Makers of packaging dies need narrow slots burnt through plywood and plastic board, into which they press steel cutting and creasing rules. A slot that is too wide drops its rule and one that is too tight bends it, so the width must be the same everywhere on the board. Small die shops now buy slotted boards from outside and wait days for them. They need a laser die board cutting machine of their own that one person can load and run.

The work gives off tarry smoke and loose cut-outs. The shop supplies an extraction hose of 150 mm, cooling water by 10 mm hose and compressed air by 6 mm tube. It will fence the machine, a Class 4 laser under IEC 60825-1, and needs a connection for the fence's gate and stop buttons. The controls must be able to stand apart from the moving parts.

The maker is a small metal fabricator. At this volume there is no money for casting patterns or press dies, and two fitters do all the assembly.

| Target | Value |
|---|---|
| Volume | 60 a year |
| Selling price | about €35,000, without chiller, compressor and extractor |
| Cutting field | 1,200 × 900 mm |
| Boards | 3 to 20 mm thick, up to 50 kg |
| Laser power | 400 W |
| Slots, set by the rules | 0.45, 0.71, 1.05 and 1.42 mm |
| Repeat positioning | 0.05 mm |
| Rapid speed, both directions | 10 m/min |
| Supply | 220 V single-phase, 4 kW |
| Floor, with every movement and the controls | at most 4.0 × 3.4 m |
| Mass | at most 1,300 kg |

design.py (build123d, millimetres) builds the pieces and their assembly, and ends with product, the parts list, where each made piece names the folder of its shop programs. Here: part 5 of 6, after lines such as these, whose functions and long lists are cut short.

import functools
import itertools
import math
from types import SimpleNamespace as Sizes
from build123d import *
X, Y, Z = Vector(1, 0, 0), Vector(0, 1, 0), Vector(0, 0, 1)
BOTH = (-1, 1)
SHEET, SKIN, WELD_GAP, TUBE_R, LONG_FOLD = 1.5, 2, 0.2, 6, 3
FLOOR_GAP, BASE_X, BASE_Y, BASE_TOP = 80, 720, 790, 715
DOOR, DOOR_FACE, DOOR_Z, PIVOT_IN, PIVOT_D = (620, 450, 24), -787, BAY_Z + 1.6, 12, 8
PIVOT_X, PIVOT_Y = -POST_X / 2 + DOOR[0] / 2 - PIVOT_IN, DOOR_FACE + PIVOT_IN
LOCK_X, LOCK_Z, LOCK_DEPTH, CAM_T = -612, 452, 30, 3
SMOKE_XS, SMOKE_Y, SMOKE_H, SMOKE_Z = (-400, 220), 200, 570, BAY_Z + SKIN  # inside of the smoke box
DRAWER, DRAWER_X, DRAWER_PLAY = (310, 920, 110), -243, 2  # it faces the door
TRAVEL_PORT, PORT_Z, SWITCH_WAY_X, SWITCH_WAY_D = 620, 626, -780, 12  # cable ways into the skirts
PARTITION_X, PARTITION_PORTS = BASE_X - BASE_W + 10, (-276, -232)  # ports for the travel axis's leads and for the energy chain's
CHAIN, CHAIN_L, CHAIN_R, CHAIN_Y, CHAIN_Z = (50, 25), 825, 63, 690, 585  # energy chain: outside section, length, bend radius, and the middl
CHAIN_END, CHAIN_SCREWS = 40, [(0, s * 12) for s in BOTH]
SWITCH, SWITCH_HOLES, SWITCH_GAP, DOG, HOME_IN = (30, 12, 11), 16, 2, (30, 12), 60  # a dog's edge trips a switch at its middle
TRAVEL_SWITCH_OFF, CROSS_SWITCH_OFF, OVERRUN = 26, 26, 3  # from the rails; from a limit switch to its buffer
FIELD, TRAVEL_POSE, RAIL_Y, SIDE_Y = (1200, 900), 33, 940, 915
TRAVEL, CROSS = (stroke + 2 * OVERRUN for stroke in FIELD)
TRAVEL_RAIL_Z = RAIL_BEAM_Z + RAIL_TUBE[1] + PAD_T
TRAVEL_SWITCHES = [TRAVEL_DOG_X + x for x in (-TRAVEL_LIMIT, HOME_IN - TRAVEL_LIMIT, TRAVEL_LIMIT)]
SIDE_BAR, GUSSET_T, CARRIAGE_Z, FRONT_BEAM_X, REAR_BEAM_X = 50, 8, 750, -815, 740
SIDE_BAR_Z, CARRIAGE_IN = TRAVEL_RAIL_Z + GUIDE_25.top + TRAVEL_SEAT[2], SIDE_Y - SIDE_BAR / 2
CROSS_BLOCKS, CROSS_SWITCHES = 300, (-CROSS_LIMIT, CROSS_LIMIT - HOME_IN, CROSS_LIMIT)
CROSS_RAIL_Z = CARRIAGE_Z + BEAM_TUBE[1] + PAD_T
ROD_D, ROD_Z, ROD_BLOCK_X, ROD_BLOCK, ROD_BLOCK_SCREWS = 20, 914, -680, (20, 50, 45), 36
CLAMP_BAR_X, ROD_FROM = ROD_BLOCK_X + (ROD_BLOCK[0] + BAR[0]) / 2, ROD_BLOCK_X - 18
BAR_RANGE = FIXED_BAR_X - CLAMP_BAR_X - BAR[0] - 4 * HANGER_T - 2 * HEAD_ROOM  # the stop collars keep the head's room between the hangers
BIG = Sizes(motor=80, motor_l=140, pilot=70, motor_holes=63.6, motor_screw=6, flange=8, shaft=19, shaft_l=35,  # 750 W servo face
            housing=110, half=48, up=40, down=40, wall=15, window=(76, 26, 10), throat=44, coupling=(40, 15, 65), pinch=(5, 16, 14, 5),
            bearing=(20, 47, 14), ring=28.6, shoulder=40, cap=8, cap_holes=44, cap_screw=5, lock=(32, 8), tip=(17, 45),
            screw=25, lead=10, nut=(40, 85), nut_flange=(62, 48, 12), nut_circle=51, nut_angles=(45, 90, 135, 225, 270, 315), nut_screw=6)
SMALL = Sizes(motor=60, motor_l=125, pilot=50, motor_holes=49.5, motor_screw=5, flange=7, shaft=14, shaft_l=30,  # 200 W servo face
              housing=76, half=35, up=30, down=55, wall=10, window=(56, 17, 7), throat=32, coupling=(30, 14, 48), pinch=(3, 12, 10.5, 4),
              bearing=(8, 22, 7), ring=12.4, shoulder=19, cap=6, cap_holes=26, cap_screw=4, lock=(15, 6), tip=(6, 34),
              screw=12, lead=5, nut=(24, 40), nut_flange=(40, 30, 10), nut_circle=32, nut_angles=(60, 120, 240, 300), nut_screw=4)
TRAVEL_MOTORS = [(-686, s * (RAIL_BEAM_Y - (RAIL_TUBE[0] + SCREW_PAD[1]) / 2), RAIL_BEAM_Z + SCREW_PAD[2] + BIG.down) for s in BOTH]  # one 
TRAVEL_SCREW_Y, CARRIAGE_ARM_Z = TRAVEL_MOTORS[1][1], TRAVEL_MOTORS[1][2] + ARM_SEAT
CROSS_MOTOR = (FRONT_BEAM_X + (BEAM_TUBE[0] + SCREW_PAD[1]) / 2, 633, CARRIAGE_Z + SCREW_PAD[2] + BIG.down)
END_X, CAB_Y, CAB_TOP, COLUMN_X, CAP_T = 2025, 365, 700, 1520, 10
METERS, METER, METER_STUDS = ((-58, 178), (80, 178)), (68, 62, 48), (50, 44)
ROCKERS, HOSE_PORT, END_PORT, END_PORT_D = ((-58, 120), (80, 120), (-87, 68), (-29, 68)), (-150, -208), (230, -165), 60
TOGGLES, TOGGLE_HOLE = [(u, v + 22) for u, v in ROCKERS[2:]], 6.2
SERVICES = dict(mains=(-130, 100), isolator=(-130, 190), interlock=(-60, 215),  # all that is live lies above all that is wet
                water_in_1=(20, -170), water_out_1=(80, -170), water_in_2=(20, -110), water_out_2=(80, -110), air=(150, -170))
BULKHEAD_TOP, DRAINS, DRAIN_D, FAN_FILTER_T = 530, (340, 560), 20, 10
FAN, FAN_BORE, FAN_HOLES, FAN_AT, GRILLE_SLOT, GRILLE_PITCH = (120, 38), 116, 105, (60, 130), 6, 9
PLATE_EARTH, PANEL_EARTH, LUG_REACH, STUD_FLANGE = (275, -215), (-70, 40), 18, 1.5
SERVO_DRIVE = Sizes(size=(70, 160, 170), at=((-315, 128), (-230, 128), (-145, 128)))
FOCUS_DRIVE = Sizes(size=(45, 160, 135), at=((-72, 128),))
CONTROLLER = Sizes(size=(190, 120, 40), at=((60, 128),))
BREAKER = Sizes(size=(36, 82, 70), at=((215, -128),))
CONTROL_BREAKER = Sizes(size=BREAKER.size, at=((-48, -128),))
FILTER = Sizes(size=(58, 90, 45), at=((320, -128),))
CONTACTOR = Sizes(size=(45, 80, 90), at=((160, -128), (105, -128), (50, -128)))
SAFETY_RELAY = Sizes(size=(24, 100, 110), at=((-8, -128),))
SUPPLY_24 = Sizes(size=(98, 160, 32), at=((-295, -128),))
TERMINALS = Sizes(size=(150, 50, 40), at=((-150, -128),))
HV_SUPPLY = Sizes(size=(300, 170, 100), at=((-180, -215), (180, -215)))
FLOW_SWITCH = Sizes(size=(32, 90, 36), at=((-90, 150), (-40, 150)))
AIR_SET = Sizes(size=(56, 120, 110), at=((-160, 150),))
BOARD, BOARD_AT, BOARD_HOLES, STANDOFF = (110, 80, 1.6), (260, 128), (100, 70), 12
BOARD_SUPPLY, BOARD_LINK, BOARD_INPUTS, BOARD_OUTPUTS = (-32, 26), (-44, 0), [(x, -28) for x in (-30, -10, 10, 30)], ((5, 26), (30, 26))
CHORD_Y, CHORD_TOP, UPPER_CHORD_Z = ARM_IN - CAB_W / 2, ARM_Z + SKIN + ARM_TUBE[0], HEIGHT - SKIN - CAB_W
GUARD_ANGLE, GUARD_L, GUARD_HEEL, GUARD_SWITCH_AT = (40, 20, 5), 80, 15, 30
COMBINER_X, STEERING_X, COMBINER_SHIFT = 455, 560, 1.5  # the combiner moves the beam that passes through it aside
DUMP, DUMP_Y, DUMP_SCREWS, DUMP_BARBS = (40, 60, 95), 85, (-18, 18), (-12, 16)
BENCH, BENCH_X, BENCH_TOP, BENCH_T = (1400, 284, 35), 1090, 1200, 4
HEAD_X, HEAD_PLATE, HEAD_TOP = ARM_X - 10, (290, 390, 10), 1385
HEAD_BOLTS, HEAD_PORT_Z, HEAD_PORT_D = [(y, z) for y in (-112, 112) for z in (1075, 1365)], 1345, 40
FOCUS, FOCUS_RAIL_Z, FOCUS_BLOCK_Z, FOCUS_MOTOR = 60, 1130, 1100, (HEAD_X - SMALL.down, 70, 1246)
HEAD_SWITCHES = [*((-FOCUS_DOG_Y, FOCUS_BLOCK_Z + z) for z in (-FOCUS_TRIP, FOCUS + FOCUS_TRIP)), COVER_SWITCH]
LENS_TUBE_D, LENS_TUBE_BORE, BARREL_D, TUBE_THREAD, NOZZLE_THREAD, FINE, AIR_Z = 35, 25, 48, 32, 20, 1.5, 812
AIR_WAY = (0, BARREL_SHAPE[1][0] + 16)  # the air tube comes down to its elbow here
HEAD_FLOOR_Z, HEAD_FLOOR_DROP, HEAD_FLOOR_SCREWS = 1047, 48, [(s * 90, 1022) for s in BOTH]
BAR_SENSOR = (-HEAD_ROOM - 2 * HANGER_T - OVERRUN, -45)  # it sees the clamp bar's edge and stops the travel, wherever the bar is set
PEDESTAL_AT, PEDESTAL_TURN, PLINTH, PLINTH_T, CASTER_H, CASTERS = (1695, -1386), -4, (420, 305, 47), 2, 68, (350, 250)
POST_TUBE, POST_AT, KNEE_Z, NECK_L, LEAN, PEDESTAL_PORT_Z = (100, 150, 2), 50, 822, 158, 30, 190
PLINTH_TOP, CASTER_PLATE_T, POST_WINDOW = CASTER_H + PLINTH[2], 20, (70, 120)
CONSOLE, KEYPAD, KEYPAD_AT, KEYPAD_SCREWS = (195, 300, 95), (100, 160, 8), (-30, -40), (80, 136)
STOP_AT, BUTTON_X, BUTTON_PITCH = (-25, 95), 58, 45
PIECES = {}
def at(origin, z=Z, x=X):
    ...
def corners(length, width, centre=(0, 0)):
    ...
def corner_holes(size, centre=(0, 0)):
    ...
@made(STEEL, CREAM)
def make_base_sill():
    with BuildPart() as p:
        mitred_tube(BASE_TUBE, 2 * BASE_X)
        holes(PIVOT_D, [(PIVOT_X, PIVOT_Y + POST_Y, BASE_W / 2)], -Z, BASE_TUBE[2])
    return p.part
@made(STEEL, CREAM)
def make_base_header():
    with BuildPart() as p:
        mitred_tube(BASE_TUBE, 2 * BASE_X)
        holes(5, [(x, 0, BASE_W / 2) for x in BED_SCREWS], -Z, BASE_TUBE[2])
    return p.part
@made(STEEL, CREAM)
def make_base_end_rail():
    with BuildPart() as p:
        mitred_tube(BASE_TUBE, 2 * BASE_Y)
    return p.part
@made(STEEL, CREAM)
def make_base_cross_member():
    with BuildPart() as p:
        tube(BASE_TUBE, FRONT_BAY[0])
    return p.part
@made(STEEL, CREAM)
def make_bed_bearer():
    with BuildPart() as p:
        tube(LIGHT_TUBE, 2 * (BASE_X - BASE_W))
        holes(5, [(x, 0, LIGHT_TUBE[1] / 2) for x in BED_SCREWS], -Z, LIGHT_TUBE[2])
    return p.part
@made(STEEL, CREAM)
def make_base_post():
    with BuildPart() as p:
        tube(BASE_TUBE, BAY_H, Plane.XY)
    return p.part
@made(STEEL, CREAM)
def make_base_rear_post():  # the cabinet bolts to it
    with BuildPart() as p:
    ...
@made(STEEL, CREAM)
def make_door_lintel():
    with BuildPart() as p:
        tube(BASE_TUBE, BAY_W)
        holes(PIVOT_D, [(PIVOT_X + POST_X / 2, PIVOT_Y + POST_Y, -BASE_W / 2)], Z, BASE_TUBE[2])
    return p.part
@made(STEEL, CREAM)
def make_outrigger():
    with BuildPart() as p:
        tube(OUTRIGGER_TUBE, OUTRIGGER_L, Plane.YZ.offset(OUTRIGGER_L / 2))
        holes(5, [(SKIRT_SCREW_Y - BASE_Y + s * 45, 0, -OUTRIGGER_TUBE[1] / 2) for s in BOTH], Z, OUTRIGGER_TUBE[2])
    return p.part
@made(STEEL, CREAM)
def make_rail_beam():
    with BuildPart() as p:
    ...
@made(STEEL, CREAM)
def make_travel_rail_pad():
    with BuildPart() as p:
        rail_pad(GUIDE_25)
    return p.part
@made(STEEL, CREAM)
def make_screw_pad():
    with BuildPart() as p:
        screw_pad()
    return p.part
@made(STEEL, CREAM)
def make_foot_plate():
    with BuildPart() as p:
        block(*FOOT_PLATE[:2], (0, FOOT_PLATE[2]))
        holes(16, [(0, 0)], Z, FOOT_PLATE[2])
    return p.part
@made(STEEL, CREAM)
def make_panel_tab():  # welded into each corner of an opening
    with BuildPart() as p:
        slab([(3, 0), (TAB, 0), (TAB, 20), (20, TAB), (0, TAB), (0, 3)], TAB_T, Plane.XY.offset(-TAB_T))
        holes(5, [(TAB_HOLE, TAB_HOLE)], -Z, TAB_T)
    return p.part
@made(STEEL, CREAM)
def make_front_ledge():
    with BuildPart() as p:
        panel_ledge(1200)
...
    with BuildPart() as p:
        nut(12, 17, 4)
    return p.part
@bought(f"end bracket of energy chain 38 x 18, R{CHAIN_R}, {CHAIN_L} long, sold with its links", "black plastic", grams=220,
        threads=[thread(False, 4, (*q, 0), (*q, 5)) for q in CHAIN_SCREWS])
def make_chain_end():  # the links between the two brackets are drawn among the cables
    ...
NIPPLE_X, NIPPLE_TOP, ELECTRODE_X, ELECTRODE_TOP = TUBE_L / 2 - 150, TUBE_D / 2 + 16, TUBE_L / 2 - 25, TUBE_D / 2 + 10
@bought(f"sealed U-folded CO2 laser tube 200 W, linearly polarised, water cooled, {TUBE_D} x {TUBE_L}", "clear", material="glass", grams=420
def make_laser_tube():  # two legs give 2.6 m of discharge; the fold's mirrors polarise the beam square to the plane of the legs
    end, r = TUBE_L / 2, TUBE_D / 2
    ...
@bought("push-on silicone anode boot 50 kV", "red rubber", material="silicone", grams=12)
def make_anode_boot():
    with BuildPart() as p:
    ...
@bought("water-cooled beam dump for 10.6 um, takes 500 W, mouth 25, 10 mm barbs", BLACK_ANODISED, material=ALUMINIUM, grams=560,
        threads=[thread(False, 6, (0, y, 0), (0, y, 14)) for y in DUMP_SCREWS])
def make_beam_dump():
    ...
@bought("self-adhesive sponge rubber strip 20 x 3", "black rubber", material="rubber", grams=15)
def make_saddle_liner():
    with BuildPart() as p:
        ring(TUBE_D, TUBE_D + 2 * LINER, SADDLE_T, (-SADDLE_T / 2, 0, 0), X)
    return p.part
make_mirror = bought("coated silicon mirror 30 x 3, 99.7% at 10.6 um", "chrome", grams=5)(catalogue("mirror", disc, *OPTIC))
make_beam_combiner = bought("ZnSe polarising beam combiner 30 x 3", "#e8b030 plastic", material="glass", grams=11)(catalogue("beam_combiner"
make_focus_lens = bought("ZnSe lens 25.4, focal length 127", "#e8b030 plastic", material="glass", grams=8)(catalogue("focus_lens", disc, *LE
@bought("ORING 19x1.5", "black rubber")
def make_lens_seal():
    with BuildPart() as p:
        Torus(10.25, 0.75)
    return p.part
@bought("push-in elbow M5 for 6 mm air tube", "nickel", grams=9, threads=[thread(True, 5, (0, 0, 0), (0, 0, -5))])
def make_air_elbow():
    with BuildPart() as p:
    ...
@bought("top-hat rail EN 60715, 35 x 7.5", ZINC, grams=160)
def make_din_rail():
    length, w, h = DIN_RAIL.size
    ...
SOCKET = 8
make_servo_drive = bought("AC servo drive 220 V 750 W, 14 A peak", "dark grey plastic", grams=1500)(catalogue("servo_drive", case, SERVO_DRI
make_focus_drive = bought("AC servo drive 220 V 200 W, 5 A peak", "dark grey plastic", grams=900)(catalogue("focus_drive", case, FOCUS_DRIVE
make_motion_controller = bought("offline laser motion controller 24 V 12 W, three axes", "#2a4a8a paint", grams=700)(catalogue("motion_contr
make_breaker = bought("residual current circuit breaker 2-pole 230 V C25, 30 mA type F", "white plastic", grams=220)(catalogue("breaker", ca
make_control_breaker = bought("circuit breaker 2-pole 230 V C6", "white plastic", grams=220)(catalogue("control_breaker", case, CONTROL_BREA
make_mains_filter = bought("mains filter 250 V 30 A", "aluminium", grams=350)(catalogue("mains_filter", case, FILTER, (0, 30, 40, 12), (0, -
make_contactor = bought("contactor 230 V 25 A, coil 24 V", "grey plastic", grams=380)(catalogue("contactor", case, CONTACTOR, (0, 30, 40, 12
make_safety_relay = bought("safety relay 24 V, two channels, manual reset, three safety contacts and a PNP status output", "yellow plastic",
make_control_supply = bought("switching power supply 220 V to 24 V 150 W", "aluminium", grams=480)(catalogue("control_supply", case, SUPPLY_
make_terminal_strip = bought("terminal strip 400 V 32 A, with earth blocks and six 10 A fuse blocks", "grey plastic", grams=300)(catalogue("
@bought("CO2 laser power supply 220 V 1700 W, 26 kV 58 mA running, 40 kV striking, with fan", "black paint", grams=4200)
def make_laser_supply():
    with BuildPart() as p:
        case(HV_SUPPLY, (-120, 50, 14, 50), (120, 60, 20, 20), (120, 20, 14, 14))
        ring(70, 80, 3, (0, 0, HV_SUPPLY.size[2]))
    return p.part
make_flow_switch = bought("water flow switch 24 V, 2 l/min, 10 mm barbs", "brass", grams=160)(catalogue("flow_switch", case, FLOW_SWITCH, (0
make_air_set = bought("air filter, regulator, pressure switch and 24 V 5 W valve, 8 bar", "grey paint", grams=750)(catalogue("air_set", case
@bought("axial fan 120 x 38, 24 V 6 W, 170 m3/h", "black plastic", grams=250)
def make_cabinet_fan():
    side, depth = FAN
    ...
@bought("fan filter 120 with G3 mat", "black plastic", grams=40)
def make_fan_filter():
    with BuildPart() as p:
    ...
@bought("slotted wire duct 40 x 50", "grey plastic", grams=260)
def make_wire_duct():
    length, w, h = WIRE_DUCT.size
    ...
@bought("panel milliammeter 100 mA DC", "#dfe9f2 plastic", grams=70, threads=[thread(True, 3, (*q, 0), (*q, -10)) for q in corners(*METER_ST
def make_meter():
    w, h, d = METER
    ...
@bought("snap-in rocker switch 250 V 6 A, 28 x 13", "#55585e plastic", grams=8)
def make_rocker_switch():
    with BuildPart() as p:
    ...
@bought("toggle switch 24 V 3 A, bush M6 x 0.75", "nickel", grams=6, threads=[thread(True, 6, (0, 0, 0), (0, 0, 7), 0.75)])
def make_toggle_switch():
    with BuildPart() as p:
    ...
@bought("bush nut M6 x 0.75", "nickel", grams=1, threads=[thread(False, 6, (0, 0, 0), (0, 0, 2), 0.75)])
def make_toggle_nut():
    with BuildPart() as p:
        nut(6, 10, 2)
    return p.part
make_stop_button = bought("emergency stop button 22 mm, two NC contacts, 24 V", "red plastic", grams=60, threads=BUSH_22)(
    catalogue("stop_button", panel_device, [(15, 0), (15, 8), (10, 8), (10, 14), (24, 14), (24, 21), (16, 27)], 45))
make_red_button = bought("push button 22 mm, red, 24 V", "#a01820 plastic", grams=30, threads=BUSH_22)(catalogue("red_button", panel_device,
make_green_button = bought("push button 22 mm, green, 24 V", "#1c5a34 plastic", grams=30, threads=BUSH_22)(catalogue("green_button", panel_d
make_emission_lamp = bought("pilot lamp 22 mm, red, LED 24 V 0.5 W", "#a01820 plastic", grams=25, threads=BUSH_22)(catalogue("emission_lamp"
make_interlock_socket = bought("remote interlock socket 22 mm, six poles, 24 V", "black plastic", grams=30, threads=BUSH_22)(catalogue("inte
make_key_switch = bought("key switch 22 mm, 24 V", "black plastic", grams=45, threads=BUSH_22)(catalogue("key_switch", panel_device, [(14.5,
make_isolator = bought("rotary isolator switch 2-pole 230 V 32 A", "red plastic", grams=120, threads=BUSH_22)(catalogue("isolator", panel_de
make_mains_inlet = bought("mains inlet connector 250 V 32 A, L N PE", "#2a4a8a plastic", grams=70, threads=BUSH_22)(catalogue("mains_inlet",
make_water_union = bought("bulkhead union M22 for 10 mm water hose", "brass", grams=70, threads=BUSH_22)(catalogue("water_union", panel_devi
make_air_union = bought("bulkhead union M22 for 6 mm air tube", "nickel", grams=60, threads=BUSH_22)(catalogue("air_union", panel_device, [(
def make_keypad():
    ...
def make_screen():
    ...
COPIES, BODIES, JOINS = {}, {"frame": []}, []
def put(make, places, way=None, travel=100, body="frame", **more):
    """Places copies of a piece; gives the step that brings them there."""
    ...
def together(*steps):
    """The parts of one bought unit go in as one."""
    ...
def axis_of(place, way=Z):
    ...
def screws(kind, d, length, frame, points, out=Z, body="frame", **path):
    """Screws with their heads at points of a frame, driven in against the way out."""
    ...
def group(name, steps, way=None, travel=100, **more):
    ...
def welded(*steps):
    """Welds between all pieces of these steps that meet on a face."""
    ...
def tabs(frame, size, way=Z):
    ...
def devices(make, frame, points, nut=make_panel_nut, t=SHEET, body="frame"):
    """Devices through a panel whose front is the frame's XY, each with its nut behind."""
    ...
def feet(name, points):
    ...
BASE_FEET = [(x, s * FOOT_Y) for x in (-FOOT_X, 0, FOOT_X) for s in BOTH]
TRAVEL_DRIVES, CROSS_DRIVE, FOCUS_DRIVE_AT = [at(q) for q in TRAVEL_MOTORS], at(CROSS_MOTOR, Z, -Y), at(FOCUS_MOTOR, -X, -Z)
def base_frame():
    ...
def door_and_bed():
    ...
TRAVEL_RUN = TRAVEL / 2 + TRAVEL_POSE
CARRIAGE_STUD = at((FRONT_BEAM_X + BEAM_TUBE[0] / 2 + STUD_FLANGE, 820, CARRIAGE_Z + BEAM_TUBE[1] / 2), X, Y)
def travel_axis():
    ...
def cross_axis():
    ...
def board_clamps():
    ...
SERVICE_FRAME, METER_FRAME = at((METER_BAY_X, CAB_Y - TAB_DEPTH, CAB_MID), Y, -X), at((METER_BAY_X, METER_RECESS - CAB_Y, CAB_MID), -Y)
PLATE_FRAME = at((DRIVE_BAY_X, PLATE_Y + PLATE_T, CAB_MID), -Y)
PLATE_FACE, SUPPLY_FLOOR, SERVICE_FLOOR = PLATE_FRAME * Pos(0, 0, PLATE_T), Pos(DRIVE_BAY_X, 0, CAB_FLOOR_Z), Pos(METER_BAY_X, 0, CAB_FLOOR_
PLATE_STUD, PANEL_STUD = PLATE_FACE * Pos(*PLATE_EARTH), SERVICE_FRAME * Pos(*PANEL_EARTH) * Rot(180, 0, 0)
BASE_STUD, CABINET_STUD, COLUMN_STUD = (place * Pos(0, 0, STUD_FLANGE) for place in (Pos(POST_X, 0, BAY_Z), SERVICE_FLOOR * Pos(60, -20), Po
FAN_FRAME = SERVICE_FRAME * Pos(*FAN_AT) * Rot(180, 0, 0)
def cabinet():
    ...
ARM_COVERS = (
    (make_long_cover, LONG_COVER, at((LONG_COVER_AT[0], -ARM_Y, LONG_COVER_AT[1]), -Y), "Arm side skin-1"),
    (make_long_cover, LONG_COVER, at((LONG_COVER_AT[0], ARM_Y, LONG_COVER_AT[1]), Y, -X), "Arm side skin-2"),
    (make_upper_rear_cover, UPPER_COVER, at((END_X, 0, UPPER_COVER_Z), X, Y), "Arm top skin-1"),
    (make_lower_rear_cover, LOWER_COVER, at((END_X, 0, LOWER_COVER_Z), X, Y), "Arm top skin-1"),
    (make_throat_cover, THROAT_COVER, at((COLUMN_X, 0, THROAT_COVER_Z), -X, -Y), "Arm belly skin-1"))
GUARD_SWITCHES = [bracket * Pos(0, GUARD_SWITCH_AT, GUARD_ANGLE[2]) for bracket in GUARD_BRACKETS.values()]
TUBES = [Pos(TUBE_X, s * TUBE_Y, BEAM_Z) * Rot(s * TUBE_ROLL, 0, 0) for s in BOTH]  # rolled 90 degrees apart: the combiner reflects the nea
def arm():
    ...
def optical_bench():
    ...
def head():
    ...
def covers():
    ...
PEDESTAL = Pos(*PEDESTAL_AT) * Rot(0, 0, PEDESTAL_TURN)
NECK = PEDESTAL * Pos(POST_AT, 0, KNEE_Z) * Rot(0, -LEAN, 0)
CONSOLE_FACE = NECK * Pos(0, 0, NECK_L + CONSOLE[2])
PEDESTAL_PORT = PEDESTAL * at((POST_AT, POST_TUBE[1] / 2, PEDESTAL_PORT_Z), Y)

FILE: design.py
def pedestal():
    up, mouth = axis_of(NECK), CONSOLE_FACE * Pos(0, 0, -SHEET)
    casters = [PEDESTAL * Pos(*q) * Rot(0, 0, -15) for q in corners(*CASTERS)]
    return group("pedestal", [
        *welded(put(make_pedestal_base, PEDESTAL * at((0, 0, PLINTH_TOP), -Z)),
                put(make_caster_plate, PEDESTAL * Pos(0, 0, CASTER_H), -Z),
                put(make_pedestal_post, PEDESTAL * Pos(POST_AT, 0, PLINTH_TOP), Z),
                put(make_pedestal_neck, NECK, up),
                put(make_console_box, NECK * Pos(0, 0, NECK_L), up),
                tabs(mouth, CONSOLE_MOUTH)),
        *(together(put(make_caster_fork, place, -Z, 30), put(make_caster_wheel, place * at((TRAIL, 0, WHEEL_D / 2), Y))) for place in casters),
        *devices(make_hose_gland, PEDESTAL_PORT, [(0, 0)], make_gland_nut, POST_TUBE[2]),
        *group("console face", [
            put(make_console_face, mouth),
            together(put(make_keypad, CONSOLE_FACE * Pos(*KEYPAD_AT), up), put(make_screen, CONSOLE_FACE * Pos(*KEYPAD_AT))),
            screws("Cap", 3, 6, mouth, corners(*KEYPAD_SCREWS, KEYPAD_AT), -Z),
            *devices(make_stop_button, CONSOLE_FACE, [STOP_AT]),
            *devices(make_key_switch, CONSOLE_FACE, BUTTONS[:1]),
            *devices(make_red_button, CONSOLE_FACE, BUTTONS[1:2]),
            *devices(make_emission_lamp, CONSOLE_FACE, BUTTONS[3:4]),
            *devices(make_green_button, CONSOLE_FACE, BUTTONS[2::2])], up),
        screws("Button", 5, 8, CONSOLE_FACE, corner_holes(CONSOLE_MOUTH))], -Y)


# ---------------------------------------------------------------- Cables and hoses

POWER, MOTOR_LEAD, SIGNAL, SENSOR, EARTH = (8, "black rubber"), (8, "orange plastic"), (6, "grey plastic"), (3, "grey plastic"), (4, "green plastic")
CORES = ((2, "red plastic"), (2, "blue plastic"))
ANODE, RETURN, WATER, AIR, HOSE = (7, "red rubber"), (4, "black rubber"), (13, "white rubber"), (6, "black plastic"), (42, "black rubber")
LINKS = (CHAIN[1], "black plastic")


def cable(kind, *way):
    """A cable through corner points, each rounded to four diameters or to a radius that stands before it; a body's name holds for the points after it."""
    (d, finish), body, radius, points = kind, "frame", None, []
    for item in way:
        if isinstance(item, str):
            body = item
        elif isinstance(item, (int, float)):
            radius = item
        elif not points or (Vector(item) - points[-1][1]).length > 0.01:
            points.append((body, Vector(item), radius or 4 * d))
            radius = None
    legs = [b[1] - a[1] for a, b in zip(points, points[1:])]
    through = [(*points[0][:2], legs[0])]
    for k, ((body, corner, radius), before, after) in enumerate(zip(points[1:], legs, legs[1:])):
        room = min(before.length * (0.49 if k else 0.95), after.length * (0.49 if k < len(legs) - 2 else 0.95))
        cut = min(radius * math.tan(math.radians(before.get_angle(after)) / 2), room)
        through += [(body, corner - before.normalized() * cut, before), (body, corner + after.normalized() * cut, after)] if cut > 0.3 else [(body, corner, after)]
    through.append((*points[-1][:2], legs[-1]))
    return {"d": d, "finish": finish, "through": [[body, list(p), list(way.normalized())] for body, p, way in through]}


def socket(unit, x, y, copy=0, frame=PLATE_FACE):
    return (frame * Pos(unit.at[copy][0] + x, unit.at[copy][1] + y, unit.size[2] + SOCKET)).position


def board_socket(x, y):
    return (PLATE_FRAME * Pos(BOARD_AT[0] + x, BOARD_AT[1] + y, STANDOFF + BOARD[2])).position


def service(name, depth=30, aside=0):
    return (SERVICE_FRAME * Pos(SERVICES[name][0] + aside, SERVICES[name][1], SKIN - depth)).position


def to(point, **new):
    return Vector(*(new.get(k, v) for k, v in zip("xyz", point)))


def jumper(kind, a, b, y):
    return cable(kind, a, to(a, y=y), to(b, y=y), b)


def drop(kind, a, b):
    """From a socket that faces along Y to one that faces up."""
    return cable(kind, a, to(a, y=b.Y), to(b, z=a.Z), b)


def over_bulkhead(start, lane, z, end):
    """From a point in the wet bay up to z, over the bulkhead, and down to a socket on the electrical plate."""
    x = COLUMN_X - 20
    return start, to(start, z=z), to(start, y=lane, z=z), (x, lane, z), (x, lane, end.Z), to(end, y=lane), end


DRIVES = ((SERVO_DRIVE, 0), (SERVO_DRIVE, 1), (SERVO_DRIVE, 2), (FOCUS_DRIVE, 0))  # near travel, far travel, cross, focus


def lug_lead(stud):
    return [(stud * Pos(u, 0, z)).position for u, z in ((LUG_REACH, 3), (LUG_REACH + 18, 3), (LUG_REACH + 18, 70))]


def earth_block(k):
    return socket(TERMINALS, -70 + 8 * k, -15)


def cabinet_wiring():
    def from_panel(kind, start, lane, z, end):
        return cable(kind, start, *over_bulkhead(to(start, y=math.copysign(250, start.Y)), lane, z, end))
    fan = (FAN_FRAME * Pos(52, 40, FAN[1])).position
    cables = [
        jumper(POWER, service("mains"), service("isolator", 55, -4), 270),
        from_panel(POWER, service("isolator", 55, 4), -90, 580, socket(BREAKER, 0, 30)),
        jumper(POWER, socket(BREAKER, 0, -30), socket(FILTER, 0, -30), -70),
        jumper(POWER, socket(FILTER, 10, 30), socket(CONTACTOR, 10, 30), -80),
        jumper(POWER, socket(CONTACTOR, 5, -30), socket(CONTACTOR, -5, -30, 1), -85),
        jumper(POWER, socket(CONTACTOR, 13, 30, 1), socket(TERMINALS, 65, 15), -125),
        jumper(POWER, socket(CONTACTOR, 3, 30, 1), socket(CONTACTOR, 3, 30, 2), -80),
        jumper(POWER, socket(CONTACTOR, 10, -30, 2), socket(TERMINALS, 65, -15), -100),
        from_panel(EARTH, service("mains", aside=7), -118, 545, earth_block(0)),
        *(from_panel(core, fan + X * 2 * s, -112, 550 + 2 * s, socket(SUPPLY_24, 21 + 2 * s, 65)) for s, core in zip(BOTH, CORES)),
        jumper(POWER, socket(FILTER, -10, 30), socket(CONTROL_BREAKER, 0, -30), -105),
        jumper(SIGNAL, socket(CONTROL_BREAKER, 0, 30), socket(SUPPLY_24, 32, 65), -70),
        jumper(SIGNAL, socket(SUPPLY_24, -30, 65), socket(CONTROLLER, -78, -45), -150),
        jumper(SIGNAL, socket(SUPPLY_24, 10, 65), socket(SAFETY_RELAY, -7, 33), -95),
        jumper(SIGNAL, socket(CONTROLLER, 75, 45), board_socket(*BOARD_LINK), -30),
        jumper(SENSOR, socket(SAFETY_RELAY, 0, 26), board_socket(*BOARD_SUPPLY), -100),
        jumper(SENSOR, socket(SAFETY_RELAY, 7, 26), board_socket(*BOARD_INPUTS[3]), -82),
        *(jumper(SENSOR, socket(SAFETY_RELAY, 7 * k, 34), socket(CONTACTOR, -12, 34, k), -96 + 8 * k) for k in (0, 1)),
        jumper(SENSOR, socket(SAFETY_RELAY, 7, -26), socket(CONTACTOR, -14, -26, 2), -85),
        *(from_panel(core, service("interlock", aside=4 + 2 * s), -98, 605 + 2 * s, socket(SAFETY_RELAY, -6 + 2 * s, -26)) for s, core in zip(BOTH, CORES)),
        *(from_panel(core, service("interlock", aside=6 * s) - Z * 5, -156 + 8 * s, 600, socket(SUPPLY_24, -10 + 2 * s, 65)) for s, core in zip(BOTH, CORES))]
    for k, stud in enumerate((PLATE_STUD, BASE_STUD, PANEL_STUD, CABINET_STUD, COLUMN_STUD), 1):
        (*lead, out), lane, end = lug_lead(stud), -79 - 6 * k, earth_block(k)
        if out.X < COLUMN_X:
            cables.append(cable(EARTH, *lead, out, to(out, y=lane, z=end.Z), to(end, y=lane), end))
        else:
            cables.append(cable(EARTH, *lead, out, *over_bulkhead(to(out, y=lane), lane, 560, end)))
    for k, (unit, n) in enumerate(DRIVES):
        cables += [jumper(POWER, socket(TERMINALS, -55 + 30 * k, 15), socket(unit, -10, 45, n), -170),
                   jumper(SIGNAL, socket(CONTROLLER, -20 - 18 * k, 45), socket(unit, 10, 58 - 9 * k, n), -216 + 10 * k)]
    for k in (0, 1):
        meter = (METER_FRAME * Pos(METERS[k][0], METERS[k][1] - 12, -36)).position
        minus = socket(HV_SUPPLY, 120, 20, k, SUPPLY_FLOOR)
        cables += [drop(POWER, socket(TERMINALS, 40 * k, -15), socket(HV_SUPPLY, -120, 66, k, SUPPLY_FLOOR)),
                   drop(SIGNAL, socket(CONTROLLER, -60 - 8 * k, -47), socket(HV_SUPPLY, -120, 30 + 8 * k, k, SUPPLY_FLOOR)),
                   cable(RETURN, meter, to(meter, y=minus.Y), to(minus, z=meter.Z + 10 * k), minus)]
    for k, (q, depth) in enumerate([*((q, 18) for q in ROCKERS), *((q, 14 + SHEET) for q in TOGGLES)]):
        cables.append(from_panel(RETURN, (METER_FRAME * Pos(*q, -depth)).position, -220 + 5 * k, 570 + 5 * k, socket(CONTROLLER, 42 + 7 * k, -45)))
    services = [*(socket(FLOW_SWITCH, 0, 0, k, SERVICE_FLOOR) for k in (0, 1)), *(socket(AIR_SET, x, 0, 0, SERVICE_FLOOR) for x in (6, -6))]
    for k, (device, plug) in enumerate(zip(services, [*BOARD_INPUTS[:3], BOARD_OUTPUTS[1]])):
        cables.append(cable(SENSOR, *over_bulkhead(device, -40 + 8 * k, 585, board_socket(*plug))))
    return cables


CHAIN_LANES = ((-14, 48, -11), (-6, 40, -3.5), (1, 55, 2), (6, 59, 6), (11, 62.5, 9.5), (16, 66, 13))  # each lead's place across the chain, along the carriage where it passes the far screw, and in the partition


def table_wiring():
    # The chain's links are drawn as one band, and the ties that hold the cables to the frames are left undrawn
    lower, crossing, under_bar, along_bar = CHAIN_Z - 2 * CHAIN_R, CARRIAGE_ARM_Z + 1, SIDE_BAR_Z - 4, CARRIAGE_IN - 4.5
    loop_x = (TRAVEL_POSE - CHAIN_END - CHAIN_L + math.pi * CHAIN_R) / 2 - CHAIN_R
    def loop(y):
        return (TRAVEL_POSE - CHAIN_END / 2, y, CHAIN_Z), CHAIN_R, (loop_x, y, CHAIN_Z), "frame", CHAIN_R, (loop_x, y, lower), (-CHAIN_END / 2, y, lower)
    def into_cabinet(lane, z, end):
        return (550, lane, z), (end.X, lane, z), to(end, y=lane), end
    def by_front_port(s, x, dy, dz, lane, end):
        y, z = s * (TRAVEL_PORT - dy), PORT_Z + dz
        return (x, y, z), (-620, y, z), (-450, -s * lane, z), (300, -s * lane, z), *into_cabinet(lane, z, end)
    def by_chain(k, side_z, end):
        y, x = CHAIN_Y + CHAIN_LANES[k][0], TRAVEL_POSE + CHAIN_LANES[k][1]
        return ((-300, along_bar, side_z), (x - 80, along_bar, under_bar), (x, SIDE_Y + 6, under_bar), (x, SIDE_Y + 6, crossing), (x, BASE_Y, crossing), (x - 14, y, crossing),
                (TRAVEL_POSE + 51, y, CHAIN_Z), *loop(y), (200 + 10 * k, y, lower), *into_cabinet(PARTITION_PORTS[1] + CHAIN_LANES[k][2], PORT_Z, end))
    cables = [cable(LINKS, "carriage", *loop(CHAIN_Y)),
              cable(EARTH, "carriage", *lug_lead(CARRIAGE_STUD), (-660, along_bar, 794), *by_chain(2, 794, earth_block(6)))]
    for k, (kind, along) in enumerate(zip((MOTOR_LEAD, SIGNAL), servo_plugs(BIG))):
        for n, (s, frame) in enumerate(zip(BOTH, TRAVEL_DRIVES)):
            plug = (frame * Pos(along, -s * (BIG.motor / 2 + 12))).position
            way = by_front_port(s, plug.X, 10 * k - 5, 4, PARTITION_PORTS[0] + s * (4.2 + 7.2 * k), socket(SERVO_DRIVE, 20 * k - 10, -45, n))
            cables.append(cable(kind, plug, to(way[0], z=plug.Z), *way))
        plug, turn_x, side_z = (CROSS_DRIVE * Pos(along, BIG.motor / 2 + 12)).position, -646 - 7.5 * k, 802 + 8 * k
        cables.append(cable(kind, "carriage", plug, to(plug, x=turn_x), 25, (turn_x, along_bar, side_z), *by_chain(k, side_z, socket(SERVO_DRIVE, 20 * k - 10, -45, 2))))
    for k, (x, y) in enumerate(zip(TRAVEL_SWITCHES, CROSS_SWITCHES)):
        near, far = Vector(x, -RAIL_Y - TRAVEL_SWITCH_OFF - 6, 728 + 3 * k), Vector(FRONT_BEAM_X + CROSS_SWITCH_OFF, y + SWITCH[0] / 2, 805)
        hole, aside, side_z = Vector(SWITCH_WAY_X, near.Y + 3 + 3 * k, TRAVEL_RAIL_Z), 5 * k - 5, 816 + 4 * k
        along = [to(near, y=-979), (SWITCH_WAY_X + 30, -979, near.Z), hole, to(hole, z=PORT_Z - 7)]
        run = [far + Y * 10, (-780, far.Y + 25, 802 + 4 * k), (-780, 850 + aside, 802 + 4 * k), (-700, along_bar, side_z)]
        cables += [cable(SENSOR, near, *along, *by_front_port(-1, hole.X, aside, -7, PARTITION_PORTS[0] - aside, socket(CONTROLLER, -45 + 5 * k, -45))),
                   cable(SENSOR, "carriage", far, *run, *by_chain(3 + k, side_z, socket(CONTROLLER, -30 + 5 * k, -45)))]
    return cables


def arm_wiring():
    cables = []
    def to_head(start, k, dy, dz):
        """Up the column, along the far side of the arm, and through the nose plate."""
        x, y, lane = 1760 + 12 * k, 60, 35 + 9 * k
        return (*start, to(start[-1], x=x), (x, y, start[-1].Z), (x, y, 1082), (1600, lane, 1082), (175, lane, 1082), (175, lane, HEAD_PORT_Z + dz), (175, dy, HEAD_PORT_Z + dz))
    def off_plate(a, y):
        return a, to(a, y=y), to(a, y=y, z=BULKHEAD_TOP + 85)
    power, encoder = ((FOCUS_DRIVE_AT * Pos(along, SMALL.motor / 2 + 12)).position for along in servo_plugs(SMALL))
    for k, (kind, start, end, dy, dz) in enumerate((((6, MOTOR_LEAD[1]), socket(FOCUS_DRIVE, -10, -58), power, 0, -8), (SIGNAL, socket(FOCUS_DRIVE, 10, -36), encoder, 0, 11),
                                                    (SENSOR, board_socket(*BOARD_OUTPUTS[0]), power + Z * 6, 8, -6))):
        cables.append(cable(kind, *to_head(off_plate(start, -140 + 10 * k), k, dy, dz), (110, dy, HEAD_PORT_Z + dz), to(end, y=dy), end))
    def to_switch(k):
        (y, z), down_y, port_z = HEAD_SWITCHES[k], -86 - 4 * k, HEAD_PORT_Z + 4 * k - 6
        end = Vector(HEAD_X - 6, y + math.copysign(6, down_y - y), z)
        return (98, -10, port_z), (98, down_y, port_z), to(end, y=down_y), end
    for k in (0, 1):
        cables.append(cable(SENSOR, *to_head(off_plate(socket(CONTROLLER, 5 * k, -42), -70 - 5 * k), 3 + k, -10, 4 * k - 6), *to_switch(k)))
    sensor = Vector(*BAR_SENSOR, HEAD_FLOOR_Z + SHEET + 39)
    cables.append(cable(SENSOR, *to_head(off_plate(socket(CONTROLLER, 10, -42), -80), 5, -10, 6), (80, -10, HEAD_PORT_Z + 6), (40, -100, HEAD_PORT_Z + 6), to(sensor, y=-100, z=1170), to(sensor, z=1150), sensor))
    # One four-core lead runs from the interlock socket through the rear, near, far and head cover switches
    def tail(place, s):
        out = (place * Pos(s * (GUARD_L / 2 + 35), 0, 3)).position
        return (place * Pos(s * SWITCH[0] / 2, 0, 3)).position, out, to(out, z=UPPER_CHORD_Z - 4)
    (near, far, rear), start = GUARD_SWITCHES, service("interlock", aside=-4)
    first = tail(rear, -1)[1::-1]
    cables += [cable(SENSOR, start, to(start, y=first[0].Y), to(start, y=first[0].Y, z=780), to(first[0], z=950), *first),
               cable(SENSOR, *tail(rear, 1), (1900, -150, UPPER_CHORD_Z - 4), (1200, -150, UPPER_CHORD_Z - 4), *tail(near, -1)[::-1]),
               cable(SENSOR, *tail(near, 1), *tail(far, 1)[::-1]),
               cable(SENSOR, *tail(far, -1), (175, -10, UPPER_CHORD_Z - 4), (175, -10, HEAD_PORT_Z + 2), *to_switch(2))]
    outlet, inlet, elbow = socket(AIR_SET, 0, -45, 0, SERVICE_FLOOR), socket(AIR_SET, 0, 45, 0, SERVICE_FLOOR), Vector(*AIR_WAY, AIR_Z + 16)
    cables += [cable(AIR, service("air"), to(service("air"), y=280), (inlet.X, 260, 300), to(inlet, z=300), inlet),
               cable(AIR, *to_head((outlet, to(outlet, z=300), to(outlet, y=0, z=420)), 6, 0, 2), (88, 0, HEAD_PORT_Z + 2), (60, -70, HEAD_PORT_Z + 2), (60, -70, 1190),
                     "lens slide", (-50, -60, 1130), (-50, elbow.Y, 1130), to(elbow, z=1130), elbow)]
    high, rear_x = 1380, END_X - 30
    def down_the_rear(lane, top, z):
        return (rear_x, lane, top), (rear_x, lane, 900), (rear_x - 110, lane, 780), (rear_x - 110, lane, z)
    def off_tube(place, x, top, stub):
        return [(place * Pos(x, 0, top + r)).position for r in (0, stub)]
    for k, (s, place) in enumerate(zip(BOTH, TUBES)):
        anode, cathode = (off_tube(place, x, ELECTRODE_TOP, 38) for x in (ELECTRODE_X, -ELECTRODE_X))
        water_in, water_out = (off_tube(place, x, NIPPLE_TOP, 42) for x in (NIPPLE_X, -NIPPLE_X))
        plus, meter = socket(HV_SUPPLY, 120, 60, k, SUPPLY_FLOOR), (METER_FRAME * Pos(METERS[k][0], METERS[k][1] + 12, -36)).position
        flow_in, flow_out = (socket(FLOW_SWITCH, 0, v, k, SERVICE_FLOOR) for v in (-30, 30))
        supply, drain, over = service(f"water_in_{k + 1}"), service(f"water_out_{k + 1}"), 642 - 12 * k
        if s > 0:  # the far tube's water goes on through the beam dump
            barbs = [Vector(COMBINER_X, DUMP_Y + y, BENCH_TOP + DUMP[2] + 16) for y in DUMP_BARBS]
            cables.append(cable(WATER, *water_out, (water_out[0].X - 80, barbs[0].Y - 15, high), to(barbs[0], z=high), barbs[0]))
            water_out = [barbs[1], to(barbs[1], z=high)]
        cables += [
            cable(ANODE, *anode, *down_the_rear(anode[1].Y, anode[1].Z, over), (1650, plus.Y, over), to(plus, z=over), plus),
            cable(RETURN, *cathode, (cathode[0].X + 20, s * 110, high + 15), *down_the_rear(s * 110, high + 15, meter.Z), to(meter, y=-250), meter),
            cable(WATER, *water_in, (water_in[0].X + 70, s * 60, high), *down_the_rear(s * 60, high, 400), to(supply, y=235 + 20 * k, z=400), to(supply, y=235 + 20 * k), supply),
            cable(WATER, *water_out, (water_out[0].X + 110, s * 85, high), *down_the_rear(s * 85, high, 290), to(flow_in, z=290), flow_in),
            cable(WATER, flow_out, to(flow_out, z=drain.Z), to(drain, y=290), drain)]
    return cables


def console_wiring():
    def behind_face(q, depth):
        return (CONSOLE_FACE * Pos(*q, -depth)).position
    def port(frame, aside, out):
        return (frame * Pos(aside, 0, out)).position
    gland, hub = METER_FRAME * Pos(*HOSE_PORT), behind_face(KEYPAD_AT, 12)
    floor = [((1470, -530, 21), (-1, -0.6, 0)), ((1260, -730, 21), (0, -1, 0)), ((1460, -980, 30), (1, -0.85, 0.15)), ((1690, -1185, 165), (1, -0.9, 0.45)),
             (port(PEDESTAL_PORT, 0, 36), axis_of(PEDESTAL_PORT, -Z))]
    hose = [(port(gland, 0, 10), -Y), *floor, (port(PEDESTAL_PORT, 0, 10), axis_of(PEDESTAL_PORT, -Z))]
    cables = [{"d": HOSE[0], "finish": HOSE[1], "through": [["frame", list(p), list(way)] for p, way in hose]}]
    # The cables run on unbroken inside the hose; they are drawn up to its glands
    key, pause, reset, lamp, start = BUTTONS
    leads = [(SIGNAL, -12, hub, socket(CONTROLLER, 30, -45)), (SIGNAL, -5, behind_face(STOP_AT, 45), socket(SAFETY_RELAY, -4, -33))]
    for k, ((u, v), end) in enumerate(((reset, socket(SAFETY_RELAY, 6, -34)), (key, socket(CONTACTOR, -14, -33, 2)), (lamp, socket(CONTACTOR, -5, -33, 2)))):
        leads += [(core, 1 + 5 * k + 1.2 * s, behind_face((u + 2 * s, v), 40), end + X * 2 * s) for s, core in zip(BOTH, CORES)]
    for kind, aside, device, end in leads:
        foot, inside = port(PEDESTAL_PORT, aside, -POST_TUBE[1] / 2), port(gland, aside, -225 - aside)
        cables += [cable(kind, device, device - axis_of(NECK) * 28, behind_face((aside, 0), 75), to(foot, z=KNEE_Z), foot, port(PEDESTAL_PORT, aside, 10)),
                   cable(kind, port(gland, aside, 10), *over_bulkhead(inside, inside.Y, 595, end))]
    for k, q in enumerate((pause, start)):
        for s, core in zip(BOTH, CORES):
            a, b = ((u, v + 1.5 * s) for u, v in (q, (KEYPAD_AT[0] + 7, KEYPAD_AT[1] + 20 * k - 10)))
            cables.append(cable(core, behind_face(a, 40), behind_face(a, 60), behind_face(b, 60), behind_face(b, 12)))
    return cables


def harness():
    return [*cabinet_wiring(), *table_wiring(), *arm_wiring(), *console_wiring()]


def slide(name, on, moves, point, way, span, **more):
    return {"name": name, "type": "slide", "on": on, "moves": moves, "at": list(point), "axis": list(way), "range": list(span), **more}


def hinge(name, on, moves, point, way, **more):
    return {"name": name, "type": "hinge", "on": on, "moves": moves, "at": list(point), "axis": list(way), **more}


TRAVEL_RANGE, CROSS_RANGE = (-TRAVEL_RUN, TRAVEL - TRAVEL_RUN), (-CROSS / 2, CROSS / 2)

if __name__ == "__main__":
    order = [*base_frame(), *feet("base", BASE_FEET), *cabinet(), *door_and_bed(), *travel_axis(), *cross_axis(), *board_clamps(),
             *arm(), *optical_bench(), *head(), *covers(), *pedestal()]
    assembly = Compound(children=[
        *COPIES["Base sill"],  # Base sill
        *COPIES["Base end rail"],  # Base end rail
        *COPIES["Base cross member"],  # Base cross member
        *COPIES["Foot plate"],  # Foot plate
        *COPIES["Base post"],  # Base post
        *COPIES["Base rear post"],  # Base rear post
        *COPIES["Smoke box floor"],  # Smoke box floor
        *COPIES["Smoke box back"],  # Smoke box back
        *COPIES["Smoke box side"],  # Smoke box side
        *COPIES["Smoke box front"],  # Smoke box front
        *COPIES["Drawer tunnel"],  # Drawer tunnel
        *COPIES["Panel tab"],  # Panel tab
        *COPIES["Base header"],  # Base header
        *COPIES["Bed bearer"],  # Bed bearer
        *COPIES["Door lintel"],  # Door lintel
        *COPIES["Side panel"],  # Side panel
        *COPIES["Duct panel"],  # Duct panel
        *COPIES["Exhaust duct"],  # Exhaust duct
        *COPIES["Rear panel"],  # Rear panel
        *COPIES["Front ledge"],  # Front ledge
        *COPIES["Earth weld stud"],  # Earth weld stud
        *COPIES["Partition"],  # Partition
        *COPIES["Outrigger"],  # Outrigger
        *COPIES["Rail beam"],  # Rail beam
        *COPIES["Travel rail pad"],  # Travel rail pad
        *COPIES["Screw pad"],  # Screw pad
        *COPIES["Cable trough"],  # Cable trough
        *COPIES["Levelling foot"],  # Levelling foot
        *COPIES["Foot nut"],  # Foot nut
        *COPIES["Near cabinet sill"],  # Near cabinet sill
        *COPIES["Cabinet end rail"],  # Cabinet end rail
        *COPIES["Far cabinet sill"],  # Far cabinet sill
        *COPIES["Cabinet cross member"],  # Cabinet cross member
        *COPIES["Supply floor"],  # Supply floor
        *COPIES["Service floor"],  # Service floor
        *COPIES["Cabinet front post"],  # Cabinet front post
        *COPIES["Cabinet post"],  # Cabinet post
        *COPIES["Bulkhead"],  # Bulkhead
        *COPIES["Cabinet header"],  # Cabinet header
        *COPIES["Meter panel"],  # Meter panel
        *COPIES["Bay ledge"],  # Bay ledge
        *COPIES["End ledge"],  # End ledge
        *COPIES["Service ledge"],  # Service ledge
        *COPIES["Cabinet cap"],  # Cabinet cap
        *COPIES["Toothed washer"],  # Toothed washer
        *COPIES["Earth lug"],  # Earth lug
        *COPIES["Earth nut"],  # Earth nut
        *COPIES["Electrical plate"],  # Electrical plate
        *COPIES["Standoff"],  # Standoff
        *COPIES["Wire duct"],  # Wire duct
        *COPIES["Din rail"],  # Din rail
        *COPIES["Cap screw M4x6"],  # Cap screw M4x6
        *COPIES["Breaker"],  # Breaker
        *COPIES["Control breaker"],  # Control breaker
        *COPIES["Contactor"],  # Contactor
        *COPIES["Safety relay"],  # Safety relay
        *COPIES["Terminal strip"],  # Terminal strip
        *COPIES["Earth stud"],  # Earth stud
        *COPIES["Interface board"],  # Interface board
        *COPIES["Cap screw M3x6"],  # Cap screw M3x6
        *COPIES["Servo drive"],  # Servo drive
        *COPIES["Focus drive"],  # Focus drive
        *COPIES["Motion controller"],  # Motion controller
        *COPIES["Mains filter"],  # Mains filter
        *COPIES["Control supply"],  # Control supply
        *COPIES["Button screw M5x10"],  # Button screw M5x10
        *COPIES["Laser supply"],  # Laser supply
        *COPIES["Flow switch"],  # Flow switch
        *COPIES["Air set"],  # Air set
        *COPIES["Meter"],  # Meter
        *COPIES["Meter nut"],  # Meter nut
        *COPIES["Rocker switch"],  # Rocker switch
        *COPIES["Toggle switch"],  # Toggle switch
        *COPIES["Toggle nut"],  # Toggle nut
        *COPIES["Hose gland"],  # Hose gland
        *COPIES["Gland nut"],  # Gland nut
        *COPIES["Service panel"],  # Service panel
        *COPIES["Mains inlet"],  # Mains inlet
        *COPIES["Panel nut"],  # Panel nut
        *COPIES["Isolator"],  # Isolator
        *COPIES["Interlock socket"],  # Interlock socket
        *COPIES["Water union"],  # Water union
        *COPIES["Air union"],  # Air union
        *COPIES["Cabinet fan"],  # Cabinet fan
        *COPIES["Fan filter"],  # Fan filter
        *COPIES["Cap screw M4x55"],  # Cap screw M4x55
        *COPIES["Fan nut"],  # Fan nut
        *COPIES["Button screw M5x8"],  # Button screw M5x8
        *COPIES["Cap screw M10x25"],  # Cap screw M10x25
        *COPIES["Frame nut"],  # Frame nut
        *COPIES["Deck plate"],  # Deck plate
        *COPIES["Scrap drawer"],  # Scrap drawer
        *COPIES["Beam stop"],  # Beam stop
        *COPIES["Sunk screw M5x16"],  # Sunk screw M5x16
        *COPIES["Chain end"],  # Chain end
        *COPIES["Door washer"],  # Door washer
        *COPIES["Door"],  # Door
        *COPIES["Lock barrel"],  # Lock barrel
        *COPIES["Lock wing"],  # Lock wing
        *COPIES["Door pivot"],  # Door pivot
        *COPIES["Lock cam"],  # Lock cam
        *COPIES["Cam washer"],  # Cam washer
        *COPIES["Cap screw M4x8"],  # Cap screw M4x8
        *COPIES["Bed sheet"],  # Bed sheet
        *COPIES["Smoke cup"],  # Smoke cup
        *COPIES["Support post"],  # Support post
        *COPIES["Cap screw M6x12"],  # Cap screw M6x12
        *COPIES["Ball unit"],  # Ball unit
        *COPIES["Support ring"],  # Support ring
        *COPIES["Sunk screw M6x16"],  # Sunk screw M6x16
        *COPIES["Travel rail"],  # Travel rail
        *COPIES["Cap screw M6x20"],  # Cap screw M6x20
        *COPIES["Limit switch"],  # Limit switch
        *COPIES["Cap screw M3x12"],  # Cap screw M3x12
        *COPIES["Beam grommet"],  # Beam grommet
        *COPIES["Travel block"],  # Travel block
        *COPIES["Dowel"],  # Dowel
        *COPIES["Travel ball screw"],  # Travel ball screw
        *COPIES["Travel ball nut"],  # Travel ball nut
        *COPIES["Nut bracket"],  # Nut bracket
        *COPIES["Thrust outer ring"],  # Thrust outer ring
        *COPIES["Thrust inner ring"],  # Thrust inner ring
        *COPIES["Drive housing"],  # Drive housing
        *COPIES["Bearing cap"],  # Bearing cap
        *COPIES["Cap screw M5x16"],  # Cap screw M5x16
        *COPIES["Table lock nut"],  # Table lock nut
        *COPIES["Table coupling"],  # Table coupling
        *COPIES["Table motor"],  # Table motor
        *COPIES["Table rotor"],  # Table rotor
        *COPIES["Buffer"],  # Buffer
        *COPIES["Tail outer ring"],  # Tail outer ring
        *COPIES["Tail inner ring"],  # Tail inner ring
        *COPIES["Tail circlip"],  # Tail circlip

        *COPIES["Tail block"],  # Tail block
        *COPIES["Cap screw M8x60"],  # Cap screw M8x60
        *COPIES["Nut shim"],  # Nut shim
        *COPIES["Carriage side bar"],  # Carriage side bar
        *COPIES["Carriage gusset"],  # Carriage gusset
        *COPIES["Carriage beam"],  # Carriage beam
        *COPIES["Travel seat"],  # Travel seat
        *COPIES["Cross rail pad"],  # Cross rail pad
        *COPIES["Travel dog"],  # Travel dog
        *COPIES["Cross screw pad"],  # Cross screw pad
        *COPIES["Carriage arm"],  # Carriage arm
        *COPIES["Tow arm"],  # Tow arm
        *COPIES["Wedge washer"],  # Wedge washer
        *COPIES["Cap screw M6x70"],  # Cap screw M6x70
        *COPIES["Button screw M8x16"],  # Button screw M8x16
        *COPIES["Screw cover"],  # Screw cover
        *COPIES["Chain cover"],  # Chain cover
        *COPIES["Cross rail"],  # Cross rail
        *COPIES["Cross block"],  # Cross block
        *COPIES["Cross ball screw"],  # Cross ball screw
        *COPIES["Cross ball nut"],  # Cross ball nut
        *COPIES["Table beam"],  # Table beam
        *COPIES["Table side"],  # Table side
        *COPIES["Cross seat"],  # Cross seat
        *COPIES["Cross dog"],  # Cross dog
        *COPIES["Table arm"],  # Table arm
        *COPIES["Cross screw guard"],  # Cross screw guard
        *COPIES["Button screw M4x8"],  # Button screw M4x8
        *COPIES["Carriage fascia"],  # Carriage fascia
        *COPIES["Beam cover"],  # Beam cover
        *COPIES["Fixed bar"],  # Fixed bar
        *COPIES["Button screw M5x45"],  # Button screw M5x45
        *COPIES["Clamp bar"],  # Clamp bar
        *COPIES["Bar handle"],  # Bar handle
        *COPIES["Handle nut"],  # Handle nut
        *COPIES["Rod bush"],  # Rod bush
        *COPIES["Lock collar"],  # Lock collar
        *COPIES["Cap screw M5x35"],  # Cap screw M5x35
        *COPIES["Sliding hanger"],  # Sliding hanger
        *COPIES["Clamp lug"],  # Clamp lug
        *COPIES["Clamp screw"],  # Clamp screw
        *COPIES["Clamp pad"],  # Clamp pad
        *COPIES["Button screw M6x16"],  # Button screw M6x16
        *COPIES["Bar glide"],  # Bar glide
        *COPIES["Clamp rod"],  # Clamp rod
        *COPIES["Thumb screw"],  # Thumb screw
        *COPIES["Stop collar"],  # Stop collar
        *COPIES["Set screw M6x12"],  # Set screw M6x12
        *COPIES["Rod block"],  # Rod block
        *COPIES["Cap screw M8x55"],  # Cap screw M8x55
        *COPIES["Cap screw M4x50"],  # Cap screw M4x50
        *COPIES["Fixed hanger"],  # Fixed hanger
        *COPIES["Board stop"],  # Board stop
        *COPIES["Column foot"],  # Column foot
        *COPIES["Column front post"],  # Column front post
        *COPIES["Column rear post"],  # Column rear post
        *COPIES["Lower chord"],  # Lower chord
        *COPIES["Arm tie"],  # Arm tie
        *COPIES["Bench post"],  # Bench post
        *COPIES["Arm strut"],  # Arm strut
        *COPIES["Upper chord"],  # Upper chord
        *COPIES["Nose plate"],  # Nose plate
        *COPIES["Arm belly skin"],  # Arm belly skin
        *COPIES["Arm top skin"],  # Arm top skin
        *COPIES["Arm side skin"],  # Arm side skin
        *COPIES["Clinch nut"],  # Clinch nut
        *COPIES["Guard bracket"],  # Guard bracket
        *COPIES["Guard switch"],  # Guard switch
        *COPIES["Optical bed"],  # Optical bed
        *COPIES["Tube saddle"],  # Tube saddle
        *COPIES["Mirror riser"],  # Mirror riser
        *COPIES["Mirror plate"],  # Mirror plate
        *COPIES["Mirror"],  # Mirror
        *COPIES["Mirror retainer"],  # Mirror retainer
        *COPIES["Mirror spring"],  # Mirror spring
        *COPIES["Mirror frame"],  # Mirror frame
        *COPIES["Cap screw M4x20"],  # Cap screw M4x20
        *COPIES["Cap screw M4x40"],  # Cap screw M4x40
        *COPIES["Beam combiner"],  # Beam combiner
        *COPIES["Beam dump"],  # Beam dump
        *COPIES["Cap screw M6x16"],  # Cap screw M6x16
        *COPIES["Laser tube"],  # Laser tube
        *COPIES["Saddle liner"],  # Saddle liner
        *COPIES["Anode boot"],  # Anode boot
        *COPIES["Saddle cap"],  # Saddle cap
        *COPIES["Cap screw M5x45"],  # Cap screw M5x45
        *COPIES["Head plate"],  # Head plate
        *COPIES["Focus rail"],  # Focus rail
        *COPIES["Cap screw M4x16"],  # Cap screw M4x16
        *COPIES["Focus block"],  # Focus block
        *COPIES["Focus stop"],  # Focus stop
        *COPIES["Cap screw M6x30"],  # Cap screw M6x30
        *COPIES["Focus arm"],  # Focus arm
        *COPIES["Focus slide plate"],  # Focus slide plate
        *COPIES["Sunk screw M5x20"],  # Sunk screw M5x20
        *COPIES["Focus dog"],  # Focus dog
        *COPIES["Focus ball screw"],  # Focus ball screw
        *COPIES["Focus ball nut"],  # Focus ball nut
        *COPIES["Focus outer ring"],  # Focus outer ring
        *COPIES["Focus inner ring"],  # Focus inner ring
        *COPIES["Focus housing"],  # Focus housing
        *COPIES["Focus bearing cap"],  # Focus bearing cap
        *COPIES["Cap screw M4x14"],  # Cap screw M4x14
        *COPIES["Focus lock nut"],  # Focus lock nut
        *COPIES["Focus coupling"],  # Focus coupling
        *COPIES["Focus motor"],  # Focus motor
        *COPIES["Focus rotor"],  # Focus rotor
        *COPIES["Sunk screw M6x20"],  # Sunk screw M6x20
        *COPIES["Mirror bracket"],  # Mirror bracket
        *COPIES["Beam sleeve"],  # Beam sleeve
        *COPIES["Cap screw M4x10"],  # Cap screw M4x10
        *COPIES["Head floor"],  # Head floor
        *COPIES["Bar sensor"],  # Bar sensor
        *COPIES["Sensor nut"],  # Sensor nut
        *COPIES["Lens barrel"],  # Lens barrel
        *COPIES["Lens seal"],  # Lens seal
        *COPIES["Focus lens"],  # Focus lens
        *COPIES["Lens ring"],  # Lens ring
        *COPIES["Nozzle"],  # Nozzle
        *COPIES["Air elbow"],  # Air elbow
        *COPIES["Lens tube"],  # Lens tube
        *COPIES["Barrel lock ring"],  # Barrel lock ring
        *COPIES["Set screw M6x10"],  # Set screw M6x10
        *COPIES["Cap screw M8x20"],  # Cap screw M8x20
        *COPIES["Head grommet"],  # Head grommet
        *COPIES["Head cover"],  # Head cover
        *COPIES["Cover flag"],  # Cover flag
        *COPIES["Cover lug"],  # Cover lug
        *COPIES["Cover knob"],  # Cover knob
        *COPIES["Front panel"],  # Front panel
        *COPIES["Cable grommet"],  # Cable grommet
        *COPIES["Side skirt"],  # Side skirt
        *COPIES["Skirt tab"],  # Skirt tab
        *COPIES["Skirt stay"],  # Skirt stay
        *COPIES["Front skirt"],  # Front skirt
        *COPIES["Near skirt cap"],  # Near skirt cap
        *COPIES["Far skirt cap"],  # Far skirt cap
        *COPIES["End panel"],  # End panel
        *COPIES["Port grommet"],  # Port grommet
        *COPIES["Louvred panel"],  # Louvred panel
        *COPIES["Long cover"],  # Long cover
        *COPIES["Upper rear cover"],  # Upper rear cover
        *COPIES["Lower rear cover"],  # Lower rear cover
        *COPIES["Throat cover"],  # Throat cover
        *COPIES["Warning plate"],  # Warning plate
        *COPIES["Rating plate"],  # Rating plate
        *COPIES["Pedestal base"],  # Pedestal base
        *COPIES["Caster plate"],  # Caster plate
        *COPIES["Pedestal post"],  # Pedestal post
        *COPIES["Pedestal neck"],  # Pedestal neck
        *COPIES["Console box"],  # Console box
        *COPIES["Caster fork"],  # Caster fork
        *COPIES["Caster wheel"],  # Caster wheel
        *COPIES["Console face"],  # Console face
        *COPIES["Keypad"],  # Keypad
        *COPIES["Screen"],  # Screen
        *COPIES["Stop button"],  # Stop button
        *COPIES["Key switch"],  # Key switch
        *COPIES["Red button"],  # Red button
        *COPIES["Emission lamp"],  # Emission lamp
        *COPIES["Green button"],  # Green button
    ])

    product = {
        "name": "Laser die board cutting machine",
        "yearly": 60,

        "pieces": PIECES,
        "bodies": BODIES,
        "joins": JOINS,
        "joints": [
            slide("travel", "frame", "carriage", (TRAVEL_POSE, -RAIL_Y, TRAVEL_RAIL_Z), X, TRAVEL_RANGE),
            slide("cross", "carriage", "table", (FRONT_BEAM_X, 0, CROSS_RAIL_Z), Y, CROSS_RANGE),
            slide("focus", "frame", "lens slide", (HEAD_X, 0, FOCUS_BLOCK_Z), Z, (0, FOCUS)),
            hinge("near travel screw", "frame", "near travel spindle", TRAVEL_MOTORS[0], X),
            hinge("far travel screw", "frame", "far travel spindle", TRAVEL_MOTORS[1], X),
            hinge("cross screw", "carriage", "cross spindle", CROSS_MOTOR, Y),
            hinge("focus screw", "frame", "focus spindle", FOCUS_MOTOR, Z),
            # The bar is set with the table parked at the front. Both thumb screws hold it, one on each rod; one pair is named
            slide("board length", "table", "clamp bar", (CLAMP_BAR_X, -SIDE_Y, ROD_Z), X, (0, BAR_RANGE), holds_by=["Thumb screw-1", "Clamp rod-1"], after={"travel": TRAVEL_RANGE[0]}),
            slide("drawer", "frame", "drawer", (DRAWER_X, 0, SMOKE_Z), -Y, (0, SMOKE_Y + BASE_Y), comes_out=True, after={"lock": 90, "door": 111}),
            hinge("door", "frame", "door", (PIVOT_X, PIVOT_Y, DOOR_Z), Z, range=[0, 111], holds_by="hand", after={"lock": 90}),
            hinge("lock", "door", "lock", (LOCK_X, DOOR_FACE, LOCK_Z), Y, range=[0, 90], holds_by=["Lock barrel-1", "Lock wing-1"])],
